We build small CNC mills for shops that cut aluminium, plastics and small moulds, and customers keep asking for automatic tool changes. I'd like our own water-cooled motor spindle for HSK 40 holders, A and C shanks, about 300 a year. It's a premium product: accuracy sells it, though we can't be careless with cost. We're a precision turning, milling and grinding shop. There's no money for moulds, casting or big press tools, and one fitter will build them all.

It has to give 4 kW continuously at 25,000 rpm from a 400 V inverter, and take 500 N of side load at the nose. Taper run-out should be 0.003 mm or better. It changes tools on 6 bar shop air, must hold the tool if air or power fails, and pulls the holder in with at least 6.8 kN, as is standard for this size. The control needs to know whether it's empty, clamped or open. It lives in chips and coolant mist, so IP54. The chiller gives 2 l/min at up to 5 bar.

Keep it within 130 mm square and 440 mm long, fittings included, and 13.5 kg, which is what the Z drive was sized for. Our slide has four M6 holes tapped 25 degrees off square, 74 wide by 100 high; customers' plain plates take four M8 from behind, 74 by 130. Both have two 6 mm dowels 150 apart on the centre line. Hoses are 8 mm for water and 6 mm for air, cables have M17 plugs, and everything leaves at the back.

# The design

## What the nose and the air line must carry

4 kW at 25,000 rpm is 4,000 / 2,618 rad/s = 1.5 Nm. Torque is small; speed, heat and accuracy are the hard parts.

The front bearing pair is centred 37 mm behind the nose face and the rear pair 200 mm behind it. A 500 N side load puts 500 × 200 / 163 = 613 N on the front pair and 113 N on the rear.

Tool release sets the size of the air cylinder. At full stroke the clamp springs push back with 2.57 kN, freeing the taper takes about 0.8 kN, and the piston return springs take 0.43 kN: 3.8 kN in all, from 6 bar.

## Choices that set the layout

| Question | Chosen | Alternative and why it loses |
|---|---|---|
| Source of the pull | 2.1 kN of disc springs, multiplied by a cone and six jaws | Springs of 6.8 kN pulling directly need over 8 kN to release: at least five pistons, 46 mm more length (438 of 440) and more mass |
| Release piston | Three of 63 mm, stacked | One piston for 5.3 kN needs a 106 mm bore. With 3 mm walls and cables beside it, that fills about 126 of the 130 mm |
| Release reaction | Cylinder floats and grips the shaft | A fixed cylinder sends up to 3.4 kN through the front bearings at each tool change |
| Rear bearing seat | Sleeve on a preloaded ball cage | A plain sliding sleeve needs play, which shows at the taper |
| Motor poles | Two, 417 Hz plus slip | Four need 833 Hz from the inverter |

Length is easier to find than width, so the release stages go in line behind the motor.

## Pulling the holder in

Disc springs, 120 in 60 nested pairs, pull the drawbar rearward. Its cone has a 35 degree ramp that spreads the jaws quickly, then a 10 degree face that clamps. The jaws bear on the holder's 30 degree shoulder. With friction of 0.1 (5.7 degrees), the pull is roughly 2.14 / (tan 15.7° × tan 35.7°) = 10.6 kN. I count on 10 kN with metal paste and only 7 kN with oil.

The jaws hook behind a collar and rock 4.3 degrees. Closed, they measure about 20.4 mm across and pass the shank's 21 mm bore. The tips move in 2.7 mm, so the 3 mm gaps between jaws stay open.

Two keys, 6 and 3.5 mm long, let the holder in one way only. The encoder's index lets the drive stop the shaft at the taught angle.

## Letting go without loading the bearings

The three pistons give 0.6 × (3,117 + 2 × 2,916) = 5.37 kN, taken as 5.3. That is 1.39 times the need.

The ram first crosses 1 mm to the drawbar cap. The cylinder then rises 1 mm until two claws hold the rear nut's collar. The force now runs in a loop through the shaft. When vented, springs lift the pistons and set the cylinder down, clear of all that turns.

The drawbar cap has a conical tail. An analogue sensor beside it reads the 8.5 mm stroke as a gap change of about 1.1 mm, which separates empty, clamped and open.

## Heat, growth and width

The stator is shrunk into an aluminium jacket with seven water grooves, 10 wide and 2 deep. Water enters at the front groove and climbs by flats on alternate sides. If 1 kW is lost, 2 l/min of water-glycol warms by about 8 K.

The jacket bore is 92 mm. Water bores of 4 mm at radius 51 leave 3 mm of wall inside and 4 mm outside, which makes the body 114 mm wide.

With plain walls that body would bring the spindle to 14.4 kg, 0.9 kg more than the Z drive was sized for. Six flutes are therefore milled between the tie screws and the water and air bores, along the rear sections and again over the middle of the housing. They take off 1.1 kg and leave 3 mm of wall around the 92 mm bores. The housing keeps its full wall around both bearing seats, and the flutes' lower ends slope outward so that coolant runs off.

The front pair, back to back, fixes the shaft. A shaft 40 K warmer grows about 0.08 mm over the bearing span, and the rear sleeve rolls to follow it. Six springs push it with about 200 N.

## Keeping chips out and water off the wires

The nut's rim runs at 89 m/s, too fast for a rubbing lip. Ribs on nut and cover therefore interlock with five radial gaps of 0.2 mm, and sealing air can be fed behind them.

At each of the five spigot joints behind the motor, an O-ring lies between the water bores and the dry room, so a weep runs outward.

## Pieces, materials and how we make them

| Pieces | Material | Process | What it asks of the shape |
|---|---|---|---|
| Housing | 6061-T6 | Turn, mill, gun-drill, anodise | Bores cut in one chucking, after the flutes |
| Rear sections, cap, liners, catch | 6061-T6 | Mill, anodise | Round pocket corners |
| Jacket, pistons, air tube, front cover, sensor ring | 6061-T6 | Turn, mill as needed; anodise all but the ring | Lead-ins for seals |
| Shaft | 31CrMoV9 | Turn, nitride, grind | Reliefs at threads |
| Drive ring, draw cone, carrier, sliding sleeve | 16MnCr5 | Turn, case-harden, grind | Even walls |
| Jaws | 42CrMo4 | Turn as one ring, saw, harden, grind, part | One section all round |
| Bush, drawbar, its cap, front sleeve, spacers | 42CrMo4 | Turn, harden, grind | Threads on bush, drawbar and cap stay tough |
| Nuts, balance rings, jaw spacer | 42CrMo4 | Turn; grind nuts and rings | Ground pilots on the nuts |
| Stator and rotor cores | M270-35A sheet | Laser-cut, stack, grind | No press tool |
| Rotor bars, end rings | Copper ETP | Saw; turn and drill; braze | 0.1 mm play for filler |
| Winding, slot liners | Copper, aramid paper | Wind in place; cut and crease | Liners stand 2 mm out of the core |
| Coil springs | Spring steel | Coil | Clear of solid |

Bought: hybrid bearings 71909 and 71906, ball cage, disc springs, encoder, sensor, thermistor, connectors, fittings, screws and 36 O-rings.

## Built from both ends by one fitter

1. Wind the stator, shrink it into the jacket, slide that into the housing, shrink in the rear carrier and leak-test.
2. On the bench, put rotor, front sleeve, bearings, cover, nut, gripper and drawbar on the shaft. This unit goes in from the front.
3. From the back, fit preload springs, ball cage, sliding sleeve, rear bearings, encoder wheel and nut, then the sensors.
4. Take cone, gripper and drawbar out again, grind the taper's last pass in the spindle's own bearings, then refit them.
5. Build the release cylinder aside, slide it sideways under the collar, stack the rear sections, plug in the cables and close the cap.

## Check against the brief

- **4 kW at 25,000 rpm:** to be tested. The front bearings run at 56.5 × 25,000 = 1.4 million mm/min, high for grease. The bearing maker must confirm speed and life for the preloaded pair with 613 N on it; failing that it needs oil-air, which the model lacks.
- **500 N at the nose:** to be tested.
- **HSK-A40 and C40:** to be tested with a master gauge. The socket is 29.998 mm across at 4 mm depth with a nominal 1:10 taper, and the last grind must match the gauge.
- **Pull of 6.8 kN:** to be tested. Estimates are 10 kN with paste and 7 kN with oil, so paste belongs in every service.
- **Holds without air or power:** met, by springs; the strength of jaws and bush is missed, see below.
- **Release at 6 bar:** to be tested; by calculation 5.3 against 3.8 kN, without seal friction.
- **Tool state:** to be tested. The control is taught three ranges, but clamped and empty may differ by only 1 mm of stroke, 0.13 mm at the sensor. Drift with heat must be worked out against that, and the cap's cone made steeper if the ranges overlap.
- **Run-out of 0.003 mm:** missed so far, and to be tested once the socket is changed. The loose shaft holds only 0.012, so it rests on the last grind, which the keys stop 14 mm deep. The 6 mm beyond keep the loose shaft's error, so they must be relieved, or the drive ring changed to go in after that grind.
- **IP54:** missed so far, and to be tested once the drawbar's bore is guarded; the vent must be piped to a dry place. With the socket empty, the hollow drawbar lets mist into the dry room; a valve or purge air there has still to be designed.
- **Coolant, 2 l/min at 5 bar:** to be tested.
- **Size:** met; 114 mm square of 130 allowed, 383 long of 440, 392 with the cone pushed out.
- **Mass of 13.5 kg:** met by calculation; 14.4 less the flutes' 1.1 is 13.3.
- **Mounting, hoses, plugs:** met; both screw patterns and the dowels are there.
- **300 a year without moulds, castings or big press tools:** met on tools, as the table of pieces shows. That one fitter can build 300 isn't shown; his hours per spindle, winding included, must be timed.
- **Cost:** not costed; pieces, bought parts and hours must be priced.

Other weak spots: the root radii of jaws and bush are estimated near 800 MPa and need a fatigue test. A bush that breaks there lets the holder fly out at speed, so jaws and bush must be made stronger there and pass that test before any spindle is released. This strength is missed so far, and the model still shows the weaker jaws and bush. The bush's neck is 11 mm across around an 8.1 mm bore, which leaves 1.45 mm of wall. Still to be worked out are a thicker neck, which takes room from the drawbar or the jaws' feet, larger root radii, and the steel. The jacket comes out only after the housing is warmed to free the carrier.

design.py (build123d, millimetres) builds the pieces and their assembly, and ends with product, the parts list, where each made piece names the folder of its shop programs. Its other words: bodies: what moves as one, the first standing still; joins: how the copies of a body hold; joints: a tree, each at 0 in the pose drawn; after: joints that move first; flexible: thin and springy; stops: copies that meet at the end of a range; followers: pushed along until they touch; springs: their two ends; order: each copy with the way it comes from, and how far; show: about six seconds of the product at work; stands: false if it is held, hung or bolted down; mounted: what a wall, door or bench holds; part_of: the larger machine; in_place: wound, tied or threaded where it sits; yearly: how many are made in a year; spec: the ratings, loads, sizes and flows of such a product; harnesses: wires and cables with their ends, holds and runs, cut to length; tolerances: datums, sizes and fits that matter, by piece. Part 1 of 3:

FILE: design.py
"""Liquid-cooled motor spindle, 4 kW at 25,000 rpm, with an HSK 40 socket and an air-released tool clamp."""
from math import cos, radians, sin, sqrt, tan

from build123d import *


def polar(r, angle):
    return r * cos(radians(angle)), r * sin(radians(angle))


def circle_of(r, count, start=0):
    return [polar(r, start + 360 * i / count) for i in range(count)]


# Outside. Names that end in _Z are heights above the nose face; the mounting pad faces -x.
WIDTH, PAD, CORNER, SEAM, CAP_BEVEL = 114, 3, 15, 0.4, 8
HALF = WIDTH / 2
HOUSING_Z, HOUSING_H, BASE_H, CYLINDER_H, HEAD_H, CAP_H, STAGES = 6, 207, 40, 23, 26, 12, 3
BASE_Z = HOUSING_Z + HOUSING_H
CYLINDER_ZS = [BASE_Z + BASE_H + i * CYLINDER_H for i in range(STAGES)]
HEAD_Z = CYLINDER_ZS[-1] + CYLINDER_H
CAP_Z = HEAD_Z + HEAD_H
TOP_Z = CAP_Z + CAP_H
OUTLINE = [(PAD - HALF, -HALF), (HALF - CORNER, -HALF), (HALF, CORNER - HALF),
           (HALF, HALF - CORNER), (HALF - CORNER, HALF), (PAD - HALF, HALF)]
FRONT_CORNER, BACK_CORNER, BAND_Z, BAND_ANGLE, BACK_FACET_Z, NOSE_D, NOSE_ANGLE = 39, 37, 15, 6, 34, 96, 30
MOUNT_X, MOUNT_ZS, MOUNT_ANGLE, MOUNT_BORE, MOUNT_SEAT, MOUNT_RIM = -14, (67, 167), 25, 11.5, 25, 0.7
DOWEL_D, DOWEL_DEPTH, DOWEL_ZS = 6, 7, (42, 192)  # in the mounting pad
PAD_THREAD, PAD_TAP, PAD_RELIEF_W, PAD_RELIEF = 8, 16, 50, 0.3  # it bears on two strips
PAD_SCREWS = [(-HALF, y, z) for y in (-37, 37) for z in (52, 182)]  # square to the pad, for screws from behind a plain plate
TIE, TIE_BORE, TIE_SINK, TIE_LENGTH, TIE_TAP = 40.5, 11, 9, 150, 15
TIES = [(sx * TIE, sy * TIE) for sx, sy in ((1, 1), (-1, 1), (-1, -1), (1, -1))]
FLUTE_D, FLUTE_ZS, EAVE = 45, (144, 84), 6  # they save 1.1 kg; in the housing they keep clear of the coolant feeds and bearing seats
FLUTES = [(-25, -67), (25, -67), (67, -25), (67, 25), (25, 67), (-25, 67)]
CONNECTORS = [(-30.5, -20), (-30.5, 20)]  # motor, signals
COOLANT_PORTS = [(0, -44), (0, 44)]  # in, out
RELEASE_PORT, SEAL_PORT, VENT_PORT = AIR_PORTS = [(31, -23), (36, 0), (31, 23)]  # the vent is piped to a dry place
G18, G18_PITCH, AIR_THREAD, PLUG_THREAD = 9.73, 0.907, 7, 16  # ISO 228 G1/8, M7, M16 x 1.5
CLEAR = {3: 3.4, 4: 4.5, 6: 6.6}

# Passages, seals and the dry room in the rear sections
PASSAGE_D, PASSAGE_R = 4, 51
COOLANT_IN, SEAL_AIR, COOLANT_OUT = PASSAGES = [(0, -PASSAGE_R), (PASSAGE_R, 0), (0, PASSAGE_R)]
RELEASE_AIR = (21.5, -15.5)
FACE_SEAL_D, PORT_SEAL_D, SEAL_DEPTH, SEAL_WIDTH = 8, 24, 1.2, 2  # for cords of 1.5
BIG_SEAL_DEPTH, BIG_SEAL_WIDTH, LINK_DEPTH = 1.6, 2.7, 3.5  # for cords of 2
PORT_SEALS = [(0, -42.7), (26, -20), (42.7, 0), (26, 20), (0, 42.7)]
LINKS = [(COOLANT_PORTS[0], COOLANT_IN), (RELEASE_PORT, RELEASE_AIR), (SEAL_PORT, SEAL_AIR), (COOLANT_PORTS[1], COOLANT_OUT)]
ROOM_D, SPIGOT_D, SPIGOT_H, ROOF, PLAY = 86, 92, 4, 9, 0.1  # each joint is sealed between the room and the coolant passages
WINDOW, WINDOW_D, WINDOW_DEPTH, WINDOW_SEAL_D = (-18.5, 0), 58, 17, 63  # under the connectors
BOND, BOND_D, BOND_T = TIES[1], 11.5, 0.8  # a serrated washer bites through the anodising at each joint, and earths the next section

# Front bearings 71909 (ISO 15), a matched pair back to back, and labyrinth
FRONT_BORE, FRONT_D, FRONT_W, FRONT_Z, SPACER_H = 45, 68, 12, 20, 10
FRONT_END_Z = FRONT_Z + 2 * FRONT_W + SPACER_H
INNER_LAND, OUTER_LAND = 51, 62
SLEEVE_D, SLEEVE_Z, SLEEVE_FLANGE, MOTOR_ROOM_Z = 74, 17, 6, 58
COVER_D, COVER_Z, COVER_FACE_D, COVER_SEAL_Z, COVER_SINK, RECESS_D = 94, 2.5, 90, 8.5, 4.2, 94.1
COVER_SCREWS, COVER_TAP = circle_of(41, 6, 30), 11
GALLERY_D, GALLERY_Z, GALLERY_W, AIR_HOLE_D = 101, 12, 3, 2.5
NUT_Z, NUT_THREAD, NUT_FLANGE, NUT_HUB_D, NUT_PILOT, NUT_PINS = 1.5, 44, 4, 49.5, 5, circle_of(29, 4)
MAZE_D, MAZE_RIB, MAZE_GAP, MAZE_H, MAZE_END = 52, 1.8, 0.2, 3.5, 0.5
MAZE_STEP, MAZE_GROOVE = 2 * (MAZE_RIB + MAZE_GAP), MAZE_RIB + 2 * MAZE_GAP
NUT_D = MAZE_D + 4 * MAZE_STEP
NUT_GROOVES = [MAZE_D + i * MAZE_STEP + MAZE_GROOVE for i in (0, 2)]  # mean diameters
COVER_GROOVES = [d + MAZE_STEP for d in NUT_GROOVES]

# Motor and jacket
CORE_Z, CORE_H, STATOR_D, STATOR_BORE, AIR_GAP = 82, 70, 84, 50, 0.3
SLOTS, SLOT_IN, SLOT_OUT, TOOTH, SLOT_MOUTH = 24, 26, 34.5, 2, 1.6
SLOT_LINER, LIP_GAP, END_TURNS_GAP = 0.4, 0.2, 2  # the liners stand out at both ends, and keep the end turns off the core
SLOT_L = CORE_H + 2 * END_TURNS_GAP
END_TURNS_H, END_TURNS_D, END_TURNS_BORE = 20, 76, 52
ROTOR_BORE, BARS, BAR_D, BAR_HOLE, BAR_R = 34, 18, 4, 4.1, 21.5
END_RING_D, END_RING_BORE, END_RING_H = 49, 36, 8
BALANCE_D, BALANCE_H = 46, 7
ROTOR_SHRINK, STATOR_SHRINK, CARRIER_SHRINK = 0.05, 0.09, 0.08  # twice the tolerance of each pair
JACKET_D, JACKET_H, JACKET_STEP_D, JACKET_MOUTH, JACKET_FLANGE = 92, 128, 81, 40, 11
RIB_D, RIBS_END = 91.85, 110  # the stator swells the ribs by 0.08; the jacket then still slides into the housing
CHANNELS, CHANNEL_W, CHANNEL_DEPTH, CHANNEL_PITCH, CHANNEL_START = 7, 10, 2, 13, 12
CHANNEL_HS = [CHANNEL_START + i * CHANNEL_PITCH for i in range(CHANNELS)]
JACKET_NOSE_D, JACKET_NOSE_H = 91, 10  # stepped, so that the front O-ring passes the coolant outlet untouched
JACKET_SEALS = [(JACKET_NOSE_D, 4), (JACKET_D, 105)]
FEED_D, FEED_H = 50, 6
FEED_ZS = [MOTOR_ROOM_Z + h + (CHANNEL_W - FEED_H) / 2 for h in (CHANNEL_HS[0], CHANNEL_HS[-1])]

# Rear bearings 71906 (ISO 15), in tandem in a sleeve that floats on a ball cage
REAR_BORE, REAR_D, REAR_W, REAR_Z, REAR_LAND = 30, 47, 9, 191, 43
REAR_END_Z = REAR_Z + 2 * REAR_W
CARRIER_Z, CARRIER_H, CARRIER_SCREWS, CARRIER_SINK = MOTOR_ROOM_Z + JACKET_H, 22, circle_of(38, 3, 10), 5
SLIDER_D, SLIDER_Z, CAGE_D, CAGE_H = 54, CARRIER_Z + 1, 60, 21
SLIDER_H = REAR_END_Z - SLIDER_Z
PRELOAD_R, PRELOAD_D, PRELOAD_WIRE, PRELOAD_POCKET = 24.3, 5, 0.8, 9
PRELOAD_SPRINGS, PRELOAD_L = circle_of(PRELOAD_R, 6, 30), PRELOAD_POCKET + SLIDER_Z - CARRIER_Z
GUIDE_PIN, GUIDE_PIN_D, GUIDE_PIN_L, GUIDE_PIN_DEPTH, GUIDE_HOLE = (PRELOAD_R, 0), 2, 10, 7, 2.6
WHEEL_D, WHEEL_H, WHEEL_HUB = 49, 8, 2
REAR_NUT_Z, REAR_NUT_D, REAR_NUT_H, REAR_PILOT, CATCH_D, CATCH_H, LOCK_L = REAR_END_Z + WHEEL_H, 40, 14, 3, 48, 6, 8
SHAFT_L, REAR_NUT_PINS = REAR_NUT_Z + REAR_NUT_H, circle_of(19.5, 4, 45)

# Sensors and wires
RING_Z, RING_D, RING_BORE, RING_H, RING_R, RING_TAP = CARRIER_Z + CARRIER_H, 84, 56, 3, 37.5, 8
RING_TOP, RING_SCREWS = RING_Z + RING_H, [polar(RING_R, a) for a in (57, -57, 208)]
LEADS, LEAD_HOLE, LEAD_POCKET, LEAD_POCKET_D = (-RING_R, 0), 8, (-33.5, 0), 18
GROMMET_D, GROMMET_SEAT, GROMMET_LIP, LEADS_D = 10, 7, 1.5, 4.8
EARTH, TERMINAL_T, WASHER_T = polar(RING_R, 152), 0.8, 0.5
ENCODER_ANGLE, ENCODER_GAP, ENCODER_L, ENCODER_W, ENCODER_H = -20, 0.3, 15, 24, 11
ENCODER_SCREWS = [polar(RING_R, ENCODER_ANGLE + a) for a in (-13, 13)]
SENSOR_ANGLE, SENSOR_Z, SENSOR_D, SENSOR_L, SENSOR_GAP = 35, SHAFT_L + 4, 5, 25, 0.2
POST_R, POST_W, REST_W, REST_Z = 33, 10, 20, BASE_Z + 0.5
POST_H = SENSOR_Z + POST_W / 2 - RING_Z
CLIP_W, CLIP_T, CLIP_Y, CLIP_TAP, MOTOR_CLIP_D, SIGNAL_CLIP_D = 6, 0.8, 7, 6, 5.3, 3.9

# Socket to ISO 12164-2 for HSK-A40 and HSK-C40 shanks, and the clamp in it
GAUGE_D, GAUGE_Z, TAPER, SOCKET_Z, FACE_D = 29.998, 4, 0.1, 20.5, 42
MOUTH_D, SOCKET_D = GAUGE_D + TAPER * GAUGE_Z, GAUGE_D - TAPER * (SOCKET_Z - GAUGE_Z)
DRIVE_D, DRIVE_BORE, DRIVE_H, DRIVE_PLAY = 28, 23, 17.5, 0.03
KEY_W, LONG_KEY, SHORT_KEY, KEY_LEAD, MARK_R, MARK_D, MARK_DEPTH = 7.9, 6, 3.5, 0.8, 18.5, 2, 0.2  # a dot on the face shows the long key
DRIVE_PIN_Z, DRIVE_PIN_R, DRIVE_PIN_L, DRIVE_PIN_HOLE = 35, 12.4, 10, 3.05  # shut in by the inner spacer
CHAMBER_D, BUSH_Z, BUSH_SEAT_Z, BUSH_THREAD, BUSH_THREAD_L = 22.8, 38, 52, 16, 14
COLLAR_D, COLLAR_EDGE, PIVOT_Z, NECK_D, NECK_W, BUSH_SLOT, BUSH_SLOT_H = 15, 0.5, 42, 11, 4.3, 3, 2
JAWS, JAW_GAP, JAW_D, JAW_HEAD_D, JAW_BACK_D, JAW_TIP_Z, JAW_BACK_Z, JAW_ROCK = 6, 3, 20.8, 24.6, 22.4, 6.5, 22, 4.3
JAW_LAND, JAW_WAIST_D, JAW_WAIST_Z, JAW_BORE, JAW_ROOT = 2.5, 12.5, BUSH_Z - 0.5, 15.8, 0.8
NECK_ROOT, FOOT_EDGE, FOOT_BORE = 0.7, 0.6, NECK_D + 0.3  # the chamfer on each foot clears the radius behind the collar
FOOT_R = (NECK_D / 2 + NECK_ROOT + COLLAR_D / 2 - COLLAR_EDGE) / 2
CROWN_H, FINGER_W, FINGER_H = 2.5, 2.7, 6.3
HOOK_Z, HOOK_ANGLE, GARTER_Z, GARTER_CORD = 11.2, 30, 33, 1.5
CONE_SHANK, CONE_JAW_D, CONE_HEX, CONE_LOCK_L = 11, 16.8, 9, 8
CONE_BORE, CONE_BORE_Z, JET_D, JET_Z = 8.4, 17, 1.5, 16  # room for the coolant tube of an HSK-A40 holder
CLAMP_ANGLE, RAMP_ANGLE, RAMP_Z = 10, 35, 12
ROD_D, ROD_Z, ROD_THREAD_L, ROD_GUIDE_D, ROD_BORE, ROD_WAY_D, DRAW_STROKE = 8, 27, 12, 10.1, 3, 10.5, 8.5
DISC_D, DISC_BORE, DISC_PAIRS, DISC_Z, DISC_H, DISC_WAY_D = 23, 10.2, 60, 76, 142, 23.3
PLUNGER_Z, PLUNGER_D, PLUNGER_H, TARGET_D, TARGET_H, GUIDE_Z = DISC_Z + DISC_H, 23.6, 28, 20, 14, 206
PLUNGER_PINS, PIN_D, PIN_DEPTH = circle_of(7, 2), 3, 2.2  # holes for a pin spanner
ROTOR_SEAT_Z = CORE_Z - END_RING_H - BALANCE_H
ROTOR_END_Z = CORE_Z + CORE_H + END_RING_H

# Release cylinder. Its liners float in the rear sections: once the ram meets the drawbar they rise until
# their claws hold the rear nut's collar, so that the release force stays in the shaft and passes no bearing.
BORE, LINER_W, LINER_D, LINER_SPIGOT, CEILING, TOP_CEILING = 63, 69, ROOM_D - 0.4, 2, 3, 8.5
PISTON_H, PISTON_DISH, DISH_D, RAM_D, RAM_GAP, FLOAT = 6, 1.5, 57, 16, 1, 1
STROKE = FLOAT + RAM_GAP + DRAW_STROKE
BORE_H = LINER_SPIGOT + STROKE + PISTON_H
LINER_H, TOP_LINER_H = BORE_H + CEILING, BORE_H + TOP_CEILING
LEG_W, LEG_SPAN, CLAW_SPAN, CLAW_H, CLAW_Z = 32, CATCH_D + 2, REAR_NUT_D + 1.5, 6, SHAFT_L - CATCH_H - FLOAT
FLOOR_Z, FLOOR_H = PLUNGER_Z + PLUNGER_H + RAM_GAP, 15
LINER_ZS = [FLOOR_Z + FLOOR_H + i * LINER_H for i in range(STAGES)]
LINER_TOP, LINER_SCREWS, LINER_SCREW_L = LINER_ZS[-1] + TOP_LINER_H, circle_of(37.5, 4, 45), 80
PISTON_ZS = [z + BORE_H - PISTON_H for z in LINER_ZS]
PISTON_ROD, RAM_ROD = LINER_H - PISTON_H + PISTON_DISH, PISTON_ZS[0] - FLOOR_Z
ROD_SLOT_W, ROD_SLOT_H, VENT_W, VENT_H, JET_L = 4, 2, 6, LINER_SPIGOT + 1, 3
PISTON_SEAL_DEPTH = 1.75  # a light squeeze, so that the springs return the pistons
RETURN_SPRINGS, SPRING_POCKET_D, SPRING_Z = circle_of(20, 6), 16.6, FLOOR_Z + 2
RETURN_D, RETURN_WIRE, RETURN_L = 16, 1.5, PISTON_ZS[0] - SPRING_Z
TUBE_D, TUBE_L, TUBE_Z, TUBE_SEALS, TUBE_SOCKET = 10, 17, LINER_TOP - 6.5, (0.6, 14.4), 5
CLIP_ZS = [FLOOR_Z + FLOOR_H / 2, LINER_TOP - TOP_CEILING / 2]

UP = (Align.CENTER, Align.CENTER, Align.MIN)
DOWN = (Align.CENTER, Align.CENTER, Align.MAX)


def section(outside, inside=()):
    """Half section of a round piece from its outside and inside, each as (diameter, height), rising."""
    inside = inside or [(0, outside[0][1]), (0, outside[-1][1])]
    with BuildSketch(Plane.XZ) as sketch:
        Polygon(*[(d / 2, z) for d, z in [*outside, *reversed(inside)]], align=None)
    return sketch.sketch


def outer(d, z0, z1, c=0.3):
    """A plain diameter with both ends chamfered."""
    return [(d - 2 * c, z0), (d, z0 + c), (d, z1 - c), (d - 2 * c, z1)]


def inner(d, z0, z1, c=0.3):
    """A plain bore with both mouths chamfered."""
    return [(d + 2 * c, z0), (d, z0 + c), (d, z1 - c), (d + 2 * c, z1)]


def groove(d0, d1, z, width):
    revolve(section([(max(d0, d1), z), (max(d0, d1), z + width)], [(min(d0, d1), z), (min(d0, d1), z + width)]), Axis.Z, mode=Mode.SUBTRACT)


def pockets(places, d, z0, z1):
    """Flat-bottomed holes between two heights."""
    with Locations(*[(x, y, min(z0, z1)) for x, y in places]):
        Cylinder(d / 2, abs(z1 - z0), align=UP, mode=Mode.SUBTRACT)


def point(d):
    """Length of a 140 degree drill point."""
    return d / 2 * tan(radians(20))


def drilled(places, d, z0, z1):
    """Blind holes from z0, at full diameter to z1."""
    pockets(places, d, z0, z1)
    with Locations(*[Pos(x, y, z1) * Rot(180 * (z1 < z0), 0, 0) for x, y in places]):
        Cone(d / 2, 0, point(d), align=UP, mode=Mode.SUBTRACT)


def tapped(places, d, pitch, z0, z1):
    """Blind threads from z0 to z1, drilled three pitches deeper."""
    pockets(places, d, z0, z1)
    drilled(places, round(d - pitch, 1), z0, z1 + 3 * pitch * (1 if z1 > z0 else -1))


def side_tapped(places, d, pitch, depth):
    """Blind threads square to the faces that look along x."""
    core, end = round(d - pitch, 1), depth + 3 * pitch
    with Locations(*[Plane(place, z_dir=(-place[0], 0, 0)) for place in places]):
        Cylinder(d / 2, depth, align=UP, mode=Mode.SUBTRACT)
        Cylinder(core / 2, end, align=UP, mode=Mode.SUBTRACT)
        with Locations((0, 0, end)):
            Cone(core / 2, 0, point(core), align=UP, mode=Mode.SUBTRACT)


def radial(angle, r, z):
    """A place on radius r whose z axis points outward."""
    return Rot(0, 0, angle) * Pos(r, 0, z) * Rot(0, 90, 0)


def mount_hole(side, z):
    """Where a mounting screw's axis meets the side face; its z axis points out of the counterbore."""
    return Plane((MOUNT_X, side * HALF, z), z_dir=(*polar(1, side * MOUNT_ANGLE), 0))


def diagonal(corner):
    """Distance from the axis to a corner that is cut off at 45 degrees."""
    return (WIDTH - corner) / sqrt(2)


# Facets as (direction, distance at the band, distance and height at the upper end)
FACETS = [(a, diagonal(FRONT_CORNER), diagonal(CORNER), BASE_Z) for a in (45, -45)] + \
         [(a, diagonal(BACK_CORNER), diagonal(0), BACK_FACET_Z) for a in (135, -135)]
PAD_SECTION = [(PAD - HALF, BAND_Z), (-HALF, BAND_Z + PAD), (-HALF, BASE_Z - PAD), (PAD - HALF, BASE_Z)]
HOUSING_OUT = [(NOSE_D, HOUSING_Z), (1.5 * WIDTH, HOUSING_Z + (1.5 * WIDTH - NOSE_D) / 2 * tan(radians(NOSE_ANGLE))), (1.5 * WIDTH, BASE_Z)]
HOUSING_IN = [(RECESS_D + 1, HOUSING_Z), (RECESS_D, HOUSING_Z + 1), (RECESS_D, SLEEVE_Z + SLEEVE_FLANGE), (SLEEVE_D + 1, SLEEVE_Z + SLEEVE_FLANGE),
              (SLEEVE_D, SLEEVE_Z + SLEEVE_FLANGE + 0.5), (SLEEVE_D, MOTOR_ROOM_Z), (JACKET_NOSE_D, MOTOR_ROOM_Z),
              (JACKET_NOSE_D, MOTOR_ROOM_Z + JACKET_NOSE_H - 2), (JACKET_D, MOTOR_ROOM_Z + JACKET_NOSE_H - 0.5), (JACKET_D, BASE_Z - 1), (JACKET_D + 0.8, BASE_Z)]
FEEDS = [(0, side * (PASSAGE_R + 1 - FEED_D / 2), z) for side, z in zip((-1, 1), FEED_ZS)]
MOUNT_EXITS = [(-HALF, side * (HALF - (HALF + MOUNT_X) * tan(radians(MOUNT_ANGLE))), z) for side in (-1, 1) for z in MOUNT_ZS]
PAD_MOUTHS = [(PAD_SCREWS, PAD_THREAD + 2 * SEAM), (MOUNT_EXITS, 8), ([(PAD_RELIEF - HALF, 0, z) for z in DOWEL_ZS], DOWEL_D + 2 * SEAM)]  # countersunk
PASSAGE_ENDS = [FEED_ZS[0] + 1, GALLERY_Z + 1, FEED_ZS[1] + 1]


def make_housing():
    with BuildPart() as part:
        with BuildSketch(Plane.XZ):
            Polygon((HALF, HOUSING_Z), (HALF, BASE_Z), *PAD_SECTION[::-1], (PAD - HALF, HOUSING_Z), align=None)
        extrude(amount=HALF, both=True)
        revolve(section(HOUSING_OUT, HOUSING_IN), Axis.Z, mode=Mode.INTERSECT)
        for angle, low, high, top in FACETS:
            with BuildSketch(Plane.XZ.rotated((0, 0, angle))):
                Polygon((low, 0), (2 * high - low, 0), (2 * high - low, 2 * top - BAND_Z), (low, BAND_Z), align=None)
            extrude(amount=HALF, both=True, mode=Mode.SUBTRACT)
        with BuildSketch(Plane.YZ):
            Polygon((HALF - BAND_Z * tan(radians(BAND_ANGLE)), 0), (HALF, 0), (HALF, BAND_Z), align=None)
            mirror(about=Plane.YZ)
        extrude(amount=HALF, both=True, mode=Mode.SUBTRACT)
        # Edges that a hand meets: the corners beside the pad, and the seam.
        corners = part.edges().filter_by(Axis.Z).group_by(Axis.X)[0]
        seam = part.edges().group_by(Axis.Z)[-1].filter_by(GeomType.LINE).sort_by(Axis.X)[1:]
        chamfer(corners + seam, SEAM)
        with Locations(*[mount_hole(side, z) for side in (-1, 1) for z in MOUNT_ZS]):
            Cylinder(MOUNT_BORE / 2, 2 * MOUNT_SEAT, mode=Mode.SUBTRACT)
            Cylinder(CLEAR[6] / 2, HALF, align=DOWN, mode=Mode.SUBTRACT)
        chamfer(part.edges().filter_by(GeomType.ELLIPSE).filter_by(lambda e: abs(e.center().Y) > HALF - 0.1), MOUNT_RIM)
        with Locations(*[radial(180, HALF, z) for z in DOWEL_ZS]):
            Cylinder(DOWEL_D / 2, DOWEL_DEPTH, align=DOWN, mode=Mode.SUBTRACT)
        with BuildSketch():
            with Locations((-HALF, 0)):
                Trapezoid(PAD_RELIEF_W + 2 * PAD_RELIEF, PAD_RELIEF, 45, rotation=-90, align=(Align.CENTER, Align.MIN))
        extrude(amount=BASE_Z, mode=Mode.SUBTRACT)
        side_tapped(PAD_SCREWS, PAD_THREAD, 1.25, PAD_TAP)
        for places, d in PAD_MOUTHS:
            with Locations(*[Plane(place, z_dir=(1, 0, 0)) for place in places]):
                Cone(d / 2, 0, d / 2, align=UP, mode=Mode.SUBTRACT)
        groove(RECESS_D - 1, GALLERY_D, GALLERY_Z, GALLERY_W)  # sealing air
        for x, y, z in FEEDS:  # coolant into and out of the jacket
            pockets([(x, y)], FEED_D, z, z + FEED_H)
        for place, end in zip(PASSAGES, PASSAGE_ENDS):
            drilled([place], PASSAGE_D, BASE_Z, end)
        tapped(TIES, 6, 1, BASE_Z, BASE_Z - TIE_TAP)
        pockets([BOND], BOND_D, BASE_Z - BOND_T, BASE_Z)
        tapped(COVER_SCREWS, 4, 0.7, SLEEVE_Z + SLEEVE_FLANGE, SLEEVE_Z + SLEEVE_FLANGE + COVER_TAP)
        for top, end in ((BASE_Z, BASE_Z - 1), FLUTE_ZS):  # their lower ends slope outward, to shed coolant
            drilled(FLUTES, FLUTE_D, top, end)
    return part.part


def slice_of(height, eave=0):
    """A rear section with its seams, tie holes, passages and flutes."""
    with BuildPart() as part:
        with BuildSketch():
            Polygon(*OUTLINE, align=None)
        extrude(amount=height)
        chamfer(part.edges().filter_by(Plane.XY), SEAM)
        pockets(TIES, CLEAR[6], 0, height)
        pockets([BOND], BOND_D, height - BOND_T, height)
        pockets(PASSAGES, PASSAGE_D, 0, height)
        pockets(FLUTES, FLUTE_D, 0, height - eave)
    return part.part


def spigot(z, way=1):
    """The sealed spigot that centres the next section."""
    d, end = SPIGOT_D - PLAY, z + way * SPIGOT_H
    revolve(section([(d, z), (d, end - 0.4 * way), (d - 0.8, end)][::way]), Axis.Z)
    groove(SPIGOT_D - 2 * SEAL_DEPTH, SPIGOT_D, (z + end - SEAL_WIDTH) / 2, SEAL_WIDTH)
    pockets(PASSAGES, FACE_SEAL_D, z, z - way * SEAL_DEPTH)


def mouth(d, depth, lead=0.5):
    """A blind bore from below, with its lead-in."""
    revolve(section([(d + 2 * lead, 0), (d, lead), (d, depth)]), Axis.Z, mode=Mode.SUBTRACT)


REGISTER_H = SPIGOT_H + 0.5


def make_cylinder_base():
    with BuildPart() as part:
        add(slice_of(BASE_H))
        spigot(0, -1)
        spigot(BASE_H)
        pockets([(0, 0)], ROOM_D, -SPIGOT_H, BASE_H + SPIGOT_H)
    return part.part


def make_cylinder():
    """Guides the liner of one stage."""
    with BuildPart() as part:
        add(slice_of(CYLINDER_H))
        spigot(CYLINDER_H)
        mouth(SPIGOT_D, REGISTER_H, SEAM)
        pockets([(0, 0)], ROOM_D, 0, CYLINDER_H + SPIGOT_H)
    return part.part


def make_cylinder_head():
    with BuildPart() as part:
        add(slice_of(HEAD_H, EAVE))
        mouth(SPIGOT_D, REGISTER_H, SEAM)
        pockets([(0, 0)], ROOM_D, 0, HEAD_H - ROOF)
        pockets([VENT_PORT, RELEASE_AIR], PASSAGE_D, 0, HEAD_H)
        with Locations((*RELEASE_AIR, HEAD_H - ROOF)):
            add(round_piece(inner(TUBE_D, 0, TUBE_SOCKET, 0.5)[:2] + [(TUBE_D, TUBE_SOCKET)]), mode=Mode.SUBTRACT)
        pockets(PORT_SEALS, PORT_SEAL_D, HEAD_H - SEAL_DEPTH, HEAD_H)
        with BuildSketch(Plane.XY.offset(HEAD_H)):
            for a, b in LINKS:
                SlotCenterPoint((Vector(a) + Vector(b)) / 2, b, PASSAGE_D)
        extrude(amount=-LINK_DEPTH, mode=Mode.SUBTRACT)
        pockets([WINDOW], WINDOW_D, HEAD_H - WINDOW_DEPTH, HEAD_H)
        with Locations((*WINDOW, HEAD_H - SEAL_DEPTH)):
            add(tube(WINDOW_SEAL_D + 2 * SEAL_WIDTH, WINDOW_SEAL_D, SEAL_DEPTH), mode=Mode.SUBTRACT)
    return part.part


RESET_POCKET = TUBE_Z + RETURN_L - CAP_Z


def make_cap():
    with BuildPart() as part:
        with BuildSketch():
            Polygon(*OUTLINE, align=None)
        extrude(amount=CAP_H)
        chamfer(part.edges().group_by(Axis.Z)[-1].filter_by(Axis.X, reverse=True), CAP_BEVEL)
        pockets(TIES, CLEAR[6], 0, CAP_H)
        pockets(TIES, TIE_BORE, CAP_H - TIE_SINK, CAP_H)
        for places, thread in ((COOLANT_PORTS, G18), (AIR_PORTS, AIR_THREAD), (CONNECTORS, PLUG_THREAD)):
            pockets(places, thread, 0, CAP_H)
        pockets([(0, 0)], SPRING_POCKET_D, 0, RESET_POCKET)
    return part.part


def liner_block(z0, z1):
    """Its round corners are guided; the wires pass its flats."""
    with BuildSketch(Plane.XY.offset(z0)) as outline:
        Circle(LINER_D / 2)
        Rectangle(LINER_W, LINER_W, mode=Mode.INTERSECT)
    return outline.sketch, z1 - z0


def liner_of(height):
    with BuildPart() as part:
        extrude(*liner_block(0, height))
        mouth(BORE, BORE_H)
        Box(VENT_W, LINER_D, VENT_H, align=UP, mode=Mode.SUBTRACT)
        pockets(LINER_SCREWS, CLEAR[4], 0, height)
    return part.part


def liner_spigot(z):
    revolve(section([(BORE - PLAY / 2, z), *outer(BORE - PLAY / 2, z, z + LINER_SPIGOT, 0.4)[2:]]), Axis.Z)


def clip_screws(z):
    return [(side * LINER_W / 2, side * CLIP_Y, z) for side in (-1, 1)]


ROD_SEAL_H = (BORE_H + LINER_H + LINER_SPIGOT - SEAL_WIDTH) / 2


def make_liner():
    with BuildPart() as part:
        add(liner_of(LINER_H))
        liner_spigot(LINER_H)
        revolve(section(inner(RAM_D, BORE_H, LINER_H + LINER_SPIGOT, 0.5)), Axis.Z, mode=Mode.SUBTRACT)
        groove(RAM_D - 1, RAM_D - PLAY + 2 * SEAL_DEPTH, ROD_SEAL_H, SEAL_WIDTH)
    return part.part


def make_top_liner():
    """The air tube feeds it and keeps it from turning; a spring under the cap holds it down."""
    floor = TUBE_Z - LINER_ZS[-1]
    with BuildPart() as part:
        add(liner_of(TOP_LINER_H))
        pockets([(0, 0)], SPRING_POCKET_D, floor, TOP_LINER_H)
        with Locations(RELEASE_AIR):
            add(round_piece([(PASSAGE_D, BORE_H), (PASSAGE_D, floor), (TUBE_D, floor), *inner(TUBE_D, floor, TOP_LINER_H, 0.5)[2:]]), mode=Mode.SUBTRACT)
        side_tapped(clip_screws(CLIP_ZS[1] - LINER_ZS[-1]), 3, 0.5, CLIP_TAP)
    return part.part


def make_catch():
    """Floor of the lowest liner. It stands on the sensor ring, with two claws under the collar of the rear nut."""
    top = LINER_ZS[0]
    with BuildPart() as part:
        extrude(*liner_block(FLOOR_Z, top))
        liner_spigot(top)
        with BuildSketch(Plane.YZ):
            Polygon((LINER_W / 2, REST_Z), (LINER_W / 2, FLOOR_Z), (LEG_SPAN / 2, FLOOR_Z), (LEG_SPAN / 2, CLAW_Z), (CLAW_SPAN / 2, CLAW_Z),
                    (CLAW_SPAN / 2, CLAW_Z - CLAW_H), (LEG_SPAN / 2, CLAW_Z - CLAW_H), (LEG_SPAN / 2, REST_Z), align=None)
            mirror(about=Plane.YZ)
        extrude(amount=LEG_W / 2, both=True)
        pockets([(0, 0)], RAM_D + 2 * PLAY, FLOOR_Z, top + LINER_SPIGOT)
        pockets(RETURN_SPRINGS, SPRING_POCKET_D, SPRING_Z, top + LINER_SPIGOT)
        pockets(LINER_SCREWS, 4, FLOOR_Z, top)
        side_tapped(clip_screws(CLIP_ZS[0]), 3, 0.5, CLIP_TAP)
    return part.part


TUBE_OUT = outer(TUBE_D - 2 * PLAY, 0, TUBE_L)


def make_air_tube():
    with BuildPart() as part:
        revolve(section(TUBE_OUT), Axis.Z)
        pockets([(0, 0)], PASSAGE_D, 0, TUBE_L)
        for h in TUBE_SEALS:
            groove(TUBE_D - 2 * SEAL_DEPTH, TUBE_D, h, SEAL_WIDTH)
    return part.part


def piston_out(rod):
    return [(RAM_D - PLAY - 1, -rod), (RAM_D - PLAY, 1 - rod), (RAM_D - PLAY, 0), *outer(BORE - 2 * PLAY, 0, PISTON_H, 0.6)]


PISTON_SEAL_H = (PISTON_H - BIG_SEAL_WIDTH) / 2


def piston_of(rod):
    with BuildPart() as part:
        revolve(section(piston_out(rod)), Axis.Z)
        groove(BORE - 2 * PISTON_SEAL_DEPTH, BORE, PISTON_SEAL_H, BIG_SEAL_WIDTH)
        pockets([(0, 0)], DISH_D, PISTON_H - PISTON_DISH, PISTON_H)
    return part.part


def make_ram_piston():
    """Its jet passes some of the release air down the drawbar, to blow the socket clean."""
    with BuildPart() as part:
        add(piston_of(RAM_ROD))
        drilled([(0, 0)], PASSAGE_D, PISTON_H, JET_L - RAM_ROD)
        pockets([(0, 0)], JET_D, -RAM_ROD, 0)
    return part.part


def make_piston():
    """Its hollow rod pushes the piston below and passes the air on to it."""
    with BuildPart() as part:
        add(piston_of(PISTON_ROD))
        pockets([(0, 0)], PASSAGE_D, -PISTON_ROD, PISTON_H)
        with Locations((0, 0, -PISTON_ROD)):
            Box(RAM_D, ROD_SLOT_W, ROD_SLOT_H, align=UP, mode=Mode.SUBTRACT)
    return part.part


JACKET_OUT = [*outer(JACKET_NOSE_D - PLAY, 0, JACKET_H, 0.8)[:2], (JACKET_NOSE_D - PLAY, JACKET_NOSE_H - 1), (RIB_D, JACKET_NOSE_H - 0.3),
              (RIB_D, RIBS_END), *outer(JACKET_D - PLAY / 2, RIBS_END, JACKET_H, 0.8)[1:]]
JACKET_IN = [(STATOR_D + 1, 0), (STATOR_D, 1), (STATOR_D, CORE_Z + CORE_H - MOTOR_ROOM_Z), (JACKET_STEP_D, CORE_Z + CORE_H - MOTOR_ROOM_Z),
             (JACKET_STEP_D, JACKET_H - JACKET_FLANGE), (JACKET_MOUTH, JACKET_H - JACKET_FLANGE), (JACKET_MOUTH, JACKET_H)]
CHANNEL_D = JACKET_D - 2 * CHANNEL_DEPTH


def make_cooling_jacket():
    with BuildPart() as part:
        revolve(section(JACKET_OUT, JACKET_IN), Axis.Z)
        for h in CHANNEL_HS:
            groove(CHANNEL_D, JACKET_D + 1, h, CHANNEL_W)
        for d, h in JACKET_SEALS:
            groove(d - 2 * BIG_SEAL_DEPTH, d + 1, h, BIG_SEAL_WIDTH)
        # Flats on alternate sides lead the coolant from channel to channel.
        with Locations(*[(0, (-1) ** i * (CHANNEL_D / 2 + CHANNEL_DEPTH + 0.1), h + CHANNEL_W) for i, h in enumerate(CHANNEL_HS[:-1])]):
            Box(JACKET_D, 2 * CHANNEL_DEPTH, CHANNEL_PITCH - CHANNEL_W, align=UP, mode=Mode.SUBTRACT)
        pockets([LEAD_POCKET], LEAD_POCKET_D, JACKET_H - JACKET_FLANGE - 0.5, JACKET_H)
        pockets(PRELOAD_SPRINGS, PRELOAD_D + 0.5, JACKET_H - PRELOAD_POCKET, JACKET_H)
        pockets([GUIDE_PIN], GUIDE_PIN_D, JACKET_H - GUIDE_PIN_DEPTH, JACKET_H)
        drilled([GUIDE_PIN], GUIDE_PIN_D - 0.2, JACKET_H, JACKET_H - GUIDE_PIN_DEPTH - 2)
        pockets(CARRIER_SCREWS, 4, JACKET_H - JACKET_FLANGE, JACKET_H)
    return part.part


def slot_corners(liner=0):
    slope, low, high = tan(radians(180 / SLOTS)), SLOT_IN + liner, SLOT_OUT - liner
    return [(r, side * (r * slope - TOOTH / 2 - liner)) for r, side in ((low, -1), (high, -1), (high, 1), (low, 1))]


def stator_slots(liner=0):
    with BuildSketch() as sketch:
        with PolarLocations(0, SLOTS):
            Polygon(*slot_corners(liner), align=None)
        if liner:
            fillet(sketch.vertices(), liner)
    return sketch.sketch


def make_stator_core(stock=0):
    with BuildPart() as part:
        with BuildSketch():
            Circle((STATOR_D + STATOR_SHRINK) / 2 + stock)
            Circle(STATOR_BORE / 2 - stock, mode=Mode.SUBTRACT)
            add(stator_slots(), mode=Mode.SUBTRACT)
            with PolarLocations(STATOR_BORE / 2, SLOTS):
                Rectangle(3, SLOT_MOUTH, mode=Mode.SUBTRACT)
        extrude(amount=CORE_H)
    return part.part


def make_slot_liner():
    """Its lips are folded shut once the wires are in."""
    with BuildPart() as part:
        with BuildSketch(Plane.XY.offset(-END_TURNS_GAP)) as wall:
            Polygon(*slot_corners(), align=None)
            fillet(wall.vertices(), 2 * SLOT_LINER)
            offset(amount=-SLOT_LINER, mode=Mode.SUBTRACT)
            with Locations((SLOT_IN, 0)):
                Rectangle(4 * SLOT_LINER, LIP_GAP, mode=Mode.SUBTRACT)
        extrude(amount=SLOT_L)
    return part.part


def make_stator_winding():
    """Three phases in star, two poles, wound in place in the liners, laced and set in resin."""
    with BuildPart() as part:
        extrude(Pos(0, 0, -END_TURNS_GAP) * stator_slots(SLOT_LINER), amount=SLOT_L, dir=(0, 0, 1))
        with BuildSketch(Plane.XZ) as turns:
            with Locations(*[(END_TURNS_BORE / 2, z) for z in (-END_TURNS_H, CORE_H + END_TURNS_GAP)]):
                Rectangle((END_TURNS_D - END_TURNS_BORE) / 2, END_TURNS_H - END_TURNS_GAP, align=Align.MIN)
            corners = turns.vertices().group_by(Axis.Y)
            fillet(corners[0] + corners[-1], 3)
        revolve(axis=Axis.Z)
    return part.part


def make_rotor_core(stock=0):
    with BuildPart() as part:
        with BuildSketch():
            Circle(STATOR_BORE / 2 - AIR_GAP + stock)
            Circle(ROTOR_BORE / 2 - stock, mode=Mode.SUBTRACT)
            with PolarLocations(BAR_R, BARS):
                Circle(BAR_HOLE / 2, mode=Mode.SUBTRACT)
        extrude(amount=CORE_H)
    return part.part


BAR_L, END_RING_OUT, END_RING_IN = CORE_H + 2 * END_RING_H, outer(END_RING_D, 0, END_RING_H), inner(END_RING_BORE, 0, END_RING_H)


def make_rotor_bar():
    return round_piece([(BAR_D, 0), (BAR_D, BAR_L)])


def make_end_ring():
    with BuildPart() as part:
        revolve(section(END_RING_OUT, END_RING_IN), Axis.Z)
        pockets(circle_of(BAR_R, BARS), BAR_HOLE, 0, END_RING_H)
    return part.part


def round_piece(outside, inside=()):
    with BuildPart() as part:
        revolve(section(outside, inside), Axis.Z)
    return part.part


BALANCE_OUT, BALANCE_IN = outer(BALANCE_D, 0, BALANCE_H), inner(ROTOR_BORE, 0, BALANCE_H, 0.5)
INNER_SPACER_OUT, INNER_SPACER_IN = outer(INNER_LAND, 0, SPACER_H), inner(FRONT_BORE + PLAY / 2, 0, SPACER_H)
OUTER_SPACER_OUT, OUTER_SPACER_IN = outer(FRONT_D - PLAY / 2, 0, SPACER_H), inner(OUTER_LAND, 0, SPACER_H)


def make_balance_ring():
    return round_piece(BALANCE_OUT, BALANCE_IN)


def make_inner_spacer():
    return round_piece(INNER_SPACER_OUT, INNER_SPACER_IN)


def make_outer_spacer():
    return round_piece(OUTER_SPACER_OUT, OUTER_SPACER_IN)


RELIEF_W, RELIEF_DEPTH, SHOULDER_H, ROTOR_SHOULDER_D, REAR_SHOULDER_D = 2, 0.8, 6, 39, 33.5
BUSH_TAP_Z = BUSH_SEAT_Z + BUSH_THREAD_L + 2
JOURNAL_Z = FRONT_Z - NUT_PILOT
SHAFT_OUT = [(FACE_D, 0), (NUT_THREAD, 1), (NUT_THREAD, JOURNAL_Z - 0.7), (FRONT_BORE, JOURNAL_Z), (FRONT_BORE, FRONT_END_Z),
             (INNER_LAND, FRONT_END_Z), (INNER_LAND, FRONT_END_Z + SHOULDER_H), (ROTOR_SHOULDER_D, FRONT_END_Z + 2 * SHOULDER_H),
             (ROTOR_SHOULDER_D, ROTOR_SEAT_Z), (ROTOR_BORE + ROTOR_SHRINK, ROTOR_SEAT_Z), (ROTOR_BORE + ROTOR_SHRINK, ROTOR_END_Z + BALANCE_H),
             (REAR_SHOULDER_D, ROTOR_END_Z + BALANCE_H + 1), (REAR_SHOULDER_D, REAR_Z), (REAR_BORE, REAR_Z), (REAR_BORE, SHAFT_L - 0.8), (REAR_BORE - 1.6, SHAFT_L)]
SHAFT_RELIEFS = [(NUT_THREAD, JOURNAL_Z - 0.7 - RELIEF_W), (REAR_BORE, REAR_NUT_Z + REAR_PILOT)]
SHAFT_IN = [(MOUTH_D + 0.6, 0), (MOUTH_D - 0.3 * TAPER, 0.3), (SOCKET_D, SOCKET_Z), (DRIVE_D, SOCKET_Z + 0.3), (DRIVE_D, SOCKET_Z + DRIVE_H),
            (CHAMBER_D, SOCKET_Z + DRIVE_H), (CHAMBER_D, BUSH_SEAT_Z), (ROD_WAY_D, BUSH_SEAT_Z), (ROD_WAY_D, DISC_Z), (DISC_WAY_D, DISC_Z),
            (DISC_WAY_D, GUIDE_Z - 1), (PLUNGER_D, GUIDE_Z), (PLUNGER_D, SHAFT_L - 1.2), (PLUNGER_D + 1.4, SHAFT_L)]


def drive_pin_holes(z):
    with Locations(*[radial(a, DRIVE_PIN_R, z) for a in (0, 180)]):
        Cylinder(DRIVE_PIN_HOLE / 2, FRONT_BORE, align=UP, mode=Mode.SUBTRACT)


def make_shaft():
    with BuildPart() as part:
        revolve(section(SHAFT_OUT, SHAFT_IN), Axis.Z)
        for d, z in SHAFT_RELIEFS:
            groove(d - 2 * RELIEF_DEPTH, d + 1, z, RELIEF_W)
        tapped([(0, 0)], BUSH_THREAD, 1, BUSH_SEAT_Z, BUSH_TAP_Z)
        drive_pin_holes(DRIVE_PIN_Z)
        drilled([(MARK_R, 0)], MARK_D, 0, MARK_DEPTH)
    return part.part


DRIVE_OUT = [(DRIVE_D - 0.2, -LONG_KEY), (DRIVE_D - 0.2, 0.3), (DRIVE_D - DRIVE_PLAY, 0.6), (DRIVE_D - DRIVE_PLAY, DRIVE_H - 0.5), (DRIVE_D - 1, DRIVE_H)]
DRIVE_IN = [(DRIVE_BORE, -LONG_KEY), *inner(DRIVE_BORE, 0, DRIVE_H)[2:]]
KEYS = [(1, LONG_KEY), (-1, SHORT_KEY)]


def make_drive_ring():
    """Keys for the 8.05 slots of the HSK 40 shank, 6 and 3.5 deep, so that it goes in one way only. The ring slides into the ground socket."""
    with BuildPart() as part:
        Cylinder(DRIVE_D, DRIVE_H, align=UP)
        for side, h in KEYS:
            with BuildSketch(Plane.YZ):
                Polygon((0, 0), (0, -h), (KEY_W / 2 - KEY_LEAD, -h), (KEY_W / 2, KEY_LEAD - h), (KEY_W / 2, 0), align=None)
                mirror(about=Plane.YZ)
            extrude(amount=DRIVE_D, dir=(side, 0, 0))
        revolve(section(DRIVE_OUT, DRIVE_IN), Axis.Z, mode=Mode.INTERSECT)
        drive_pin_holes(DRIVE_PIN_Z - SOCKET_Z)
    return part.part


CROWN_Z = PIVOT_Z + NECK_W
BUSH_COLLAR, BUSH_FLANGE, BUSH_SEAT = PIVOT_Z - BUSH_Z, CROWN_Z + CROWN_H - BUSH_Z, BUSH_SEAT_Z - BUSH_Z
BUSH_OUT = [(COLLAR_D - 1, 0), (COLLAR_D, 0.5), (COLLAR_D, BUSH_FLANGE), (JAW_BACK_D, BUSH_FLANGE), (JAW_BACK_D, BUSH_SEAT),
            (BUSH_THREAD, BUSH_SEAT), *outer(BUSH_THREAD, BUSH_SEAT, BUSH_SEAT + BUSH_THREAD_L, 0.8)[2:]]
BUSH_BORE = ROD_D + PLAY


def make_gripper_bush():
    """The jaws hook behind its collar."""
    with BuildPart() as part:
        revolve(section(BUSH_OUT), Axis.Z)
        groove(NECK_D, JAW_D, BUSH_COLLAR, NECK_W)
        chamfer(part.edges().filter_by_position(Axis.Z, BUSH_COLLAR, BUSH_COLLAR).sort_by(SortBy.RADIUS)[-1], COLLAR_EDGE)
        fillet(part.edges().filter_by_position(Axis.Z, BUSH_COLLAR, BUSH_COLLAR).sort_by(SortBy.RADIUS)[0], NECK_ROOT)
        groove(BUSH_THREAD - 2 * RELIEF_DEPTH, JAW_D, BUSH_SEAT, RELIEF_W)
        pockets([(0, 0)], BUSH_BORE, 0, BUSH_SEAT + BUSH_THREAD_L)
        Box(COLLAR_D + 1, BUSH_SLOT, BUSH_SLOT_H, align=UP, mode=Mode.SUBTRACT)
    return part.part


CROWN_OUT, CROWN_IN = outer(JAW_BACK_D, -FINGER_H, CROWN_H), inner(COLLAR_D + PLAY / 2, -FINGER_H, CROWN_H)


def make_jaw_spacer():
    """Its fingers keep the jaws evenly spaced, and the shaft in balance."""
    with BuildPart() as part:
        revolve(section(CROWN_OUT, CROWN_IN), Axis.Z)
        with BuildSketch():
            with PolarLocations(0, JAWS):
                Polygon(*sector(FINGER_W), align=None)
        extrude(amount=FINGER_H, dir=(0, 0, -1), mode=Mode.SUBTRACT)
    return part.part


def on_cone(z):
    """A point of the draw cone's clamping face."""
    return CONE_JAW_D - 2 * (z - JAW_TIP_Z) * tan(radians(CLAMP_ANGLE)), z


JAW_END_Z = CROWN_Z - 0.4
JAW_OUT = [(JAW_HEAD_D - 3, JAW_TIP_Z), (JAW_HEAD_D, JAW_TIP_Z + 2), (JAW_HEAD_D, HOOK_Z),
           (JAW_D, HOOK_Z + (JAW_HEAD_D - JAW_D) / 2 * tan(radians(HOOK_ANGLE))), (JAW_D, JAW_BACK_Z),
           (JAW_BACK_D, JAW_BACK_Z + 2), (JAW_BACK_D, PIVOT_Z + 1), (JAW_BACK_D - 0.8, JAW_END_Z)]
JAW_IN = [(CONE_JAW_D + 0.5, JAW_TIP_Z), on_cone(JAW_TIP_Z + 0.5), on_cone(JAW_TIP_Z + JAW_LAND), (JAW_WAIST_D, JAW_WAIST_Z),
          (JAW_BORE, JAW_WAIST_Z), (JAW_BORE, PIVOT_Z), (FOOT_BORE + 2 * FOOT_EDGE, PIVOT_Z), (FOOT_BORE, PIVOT_Z + FOOT_EDGE), (FOOT_BORE, JAW_END_Z)]
GARTER_W = GARTER_CORD + 0.5


def sector(gap):
    """One jaw's share of the ring, less the gaps."""
    tip = gap / 2 / sin(radians(180 / JAWS))
    return [(tip, 0), *[(tip + x, y) for x, y in (polar(JAW_HEAD_D, -180 / JAWS), polar(JAW_HEAD_D, 180 / JAWS))]]


def make_jaw():
    """Its hook meets the 30 degree shoulder in the hollow shank (ISO 12164-1) 2 mm before the cone's stop."""
    with BuildPart() as part:
        revolve(section(JAW_OUT, JAW_IN), Axis.Z)
        fillet(part.edges().filter_by_position(Axis.Z, PIVOT_Z, PIVOT_Z).filter_by(GeomType.CIRCLE).sort_by(SortBy.RADIUS)[-1], JAW_ROOT)
        groove(JAW_BACK_D - 2 * GARTER_CORD, JAW_BACK_D + 1, GARTER_Z - GARTER_W / 2, GARTER_W)
        with BuildSketch():
            Polygon(*sector(JAW_GAP), align=None)
        extrude(amount=BUSH_SEAT_Z, mode=Mode.INTERSECT)
    return part.part


RAMP_END_Z = RAMP_Z + (on_cone(RAMP_Z)[0] - CONE_SHANK) / 2 / tan(radians(RAMP_ANGLE))
CONE_OUT = [(CONE_JAW_D, 0), on_cone(1), on_cone(RAMP_Z), (CONE_SHANK, RAMP_END_Z), (CONE_SHANK, BUSH_Z - 0.3), (CONE_SHANK - 0.6, BUSH_Z)]
HEX_DEPTH = 5

def make_draw_cone():
    """The steep ramp spreads the jaws; the slow cone turns 2.1 kN of the springs into 10 kN of pull with metal paste, 7 kN with oil. Its thread sets the knock-out."""
    with BuildPart() as part:
        revolve(section(CONE_OUT), Axis.Z)
        pockets([(0, 0)], ROD_D, 0, BUSH_Z)
        drilled([(0, 0)], CONE_BORE, 0, CONE_BORE_Z)
        drilled([(0, 0)], CONE_HEX, 0, HEX_DEPTH + 1.5)
        with BuildSketch():
            RegularPolygon(CONE_HEX / 2, 6, major_radius=False)
        extrude(amount=HEX_DEPTH, mode=Mode.SUBTRACT)
        with Locations(radial(90, 0, JET_Z)):  # cleaning air, out between the jaws
            Cylinder(JET_D / 2, JAW_D, mode=Mode.SUBTRACT)
    return part.part


ROD_GUIDE, ROD_NECK = DISC_Z - 0.5 - ROD_Z, PLUNGER_Z - ROD_Z
ROD_L = ROD_NECK + ROD_THREAD_L
ROD_OUT = [*outer(ROD_D, 0, ROD_L, 0.8)[:2], (ROD_D, ROD_GUIDE), *outer(ROD_GUIDE_D, ROD_GUIDE, ROD_NECK), (ROD_D, ROD_NECK), *outer(ROD_D, 0, ROD_L, 0.8)[2:]]


def make_drawbar():
    """Hard and ground where it guides the disc springs; hollow for the cleaning air."""
    with BuildPart() as part:
        revolve(section(ROD_OUT), Axis.Z)
        groove(ROD_D - 2 * RELIEF_DEPTH, ROD_D + 1, ROD_NECK, RELIEF_W)
        pockets([(0, 0)], ROD_BORE, 0, ROD_L)
    return part.part


PLUNGER_OUT = [*outer(PLUNGER_D - PLAY / 4, 0, PLUNGER_H, 0.5)[:2], (PLUNGER_D - PLAY / 4, PLUNGER_H - TARGET_H), (TARGET_D, PLUNGER_H)]
SENSOR_R = PLUNGER_D / 2 + SENSOR_GAP


def make_drawbar_cap():
    """Seat of the disc springs and anvil of the ram. The analogue sensor reads the stroke off its cone: the control is taught
    0 as empty, 1 to 3 as clamped and over 8.2 as released."""
    with BuildPart() as part:
        revolve(section(PLUNGER_OUT), Axis.Z)
        tapped([(0, 0)], ROD_D, 1.25, 0, ROD_THREAD_L + 2)
        pockets([(0, 0)], ROD_BORE, 0, PLUNGER_H)
        drilled(PLUNGER_PINS, PIN_D, PLUNGER_H, PLUNGER_H - PIN_DEPTH)
    return part.part


SLEEVE_H = MOTOR_ROOM_Z - SLEEVE_Z
SLEEVE_OUT = [*outer(COVER_D - PLAY, 0, SLEEVE_FLANGE, 0.5), (SLEEVE_D, SLEEVE_FLANGE), *outer(SLEEVE_D, 0, SLEEVE_H, 1)[2:]]
SLEEVE_IN = [*inner(FRONT_D, 0, SLEEVE_H, 0.5)[:2], (FRONT_D, FRONT_END_Z - SLEEVE_Z), (OUTER_LAND, FRONT_END_Z - SLEEVE_Z), (OUTER_LAND, SLEEVE_H)]


def make_front_sleeve():
    with BuildPart() as part:
        revolve(section(SLEEVE_OUT, SLEEVE_IN), Axis.Z)
        pockets(COVER_SCREWS, CLEAR[4], 0, SLEEVE_FLANGE)
    return part.part


COVER_H, COVER_BODY = FRONT_Z - COVER_Z, SLEEVE_Z - COVER_Z
COVER_RIB_H = NUT_Z + NUT_FLANGE + MAZE_END - COVER_Z
COVER_OUT = [(COVER_FACE_D, 0), (COVER_D, HOUSING_Z - COVER_Z - 0.5), (COVER_D, COVER_BODY - 0.5), (COVER_D - 1, COVER_BODY),
             (FRONT_D - PLAY / 2, COVER_BODY), *outer(FRONT_D - PLAY / 2, 0, COVER_H)[2:]]
COVER_IN = [(NUT_D + 2 * MAZE_GAP, 0), (NUT_D + 2 * MAZE_GAP, COVER_RIB_H), (MAZE_D + 2 * MAZE_GAP, COVER_RIB_H),
            (MAZE_D + 2 * MAZE_GAP, COVER_H - 1.5), (OUTER_LAND, COVER_H - 1.5), (OUTER_LAND, COVER_H)]
AIR_HOLE_H = GALLERY_Z + GALLERY_W / 2 - COVER_Z


def make_front_cover():
    """It closes on the sleeve's flange; its spigot is faced to suit, to nip the outer rings by 0.02."""
    with BuildPart() as part:
        revolve(section(COVER_OUT, COVER_IN), Axis.Z)
        groove(RECESS_D - 2 * SEAL_DEPTH, RECESS_D, COVER_SEAL_Z - COVER_Z, SEAL_WIDTH)
        for d in COVER_GROOVES:
            groove(d - MAZE_GROOVE, d + MAZE_GROOVE, COVER_RIB_H, MAZE_H)
        pockets(COVER_SCREWS, CLEAR[4], 0, COVER_H)
        pockets(COVER_SCREWS, 7.5, 0, COVER_SINK)
        with Locations(radial(0, 0, AIR_HOLE_H)):
            Cylinder(AIR_HOLE_D / 2, COVER_D, align=UP, mode=Mode.SUBTRACT)
    return part.part


NUT_H = FRONT_Z - NUT_Z
NUT_OUT = [*outer(NUT_D, 0, NUT_H, 0.5)[:2], (NUT_D, NUT_FLANGE + MAZE_H), (NUT_HUB_D, NUT_FLANGE + MAZE_H), (NUT_HUB_D, NUT_H)]
NUT_THREAD_L, PILOT_PLAY = NUT_H - NUT_PILOT - 1, 0.01
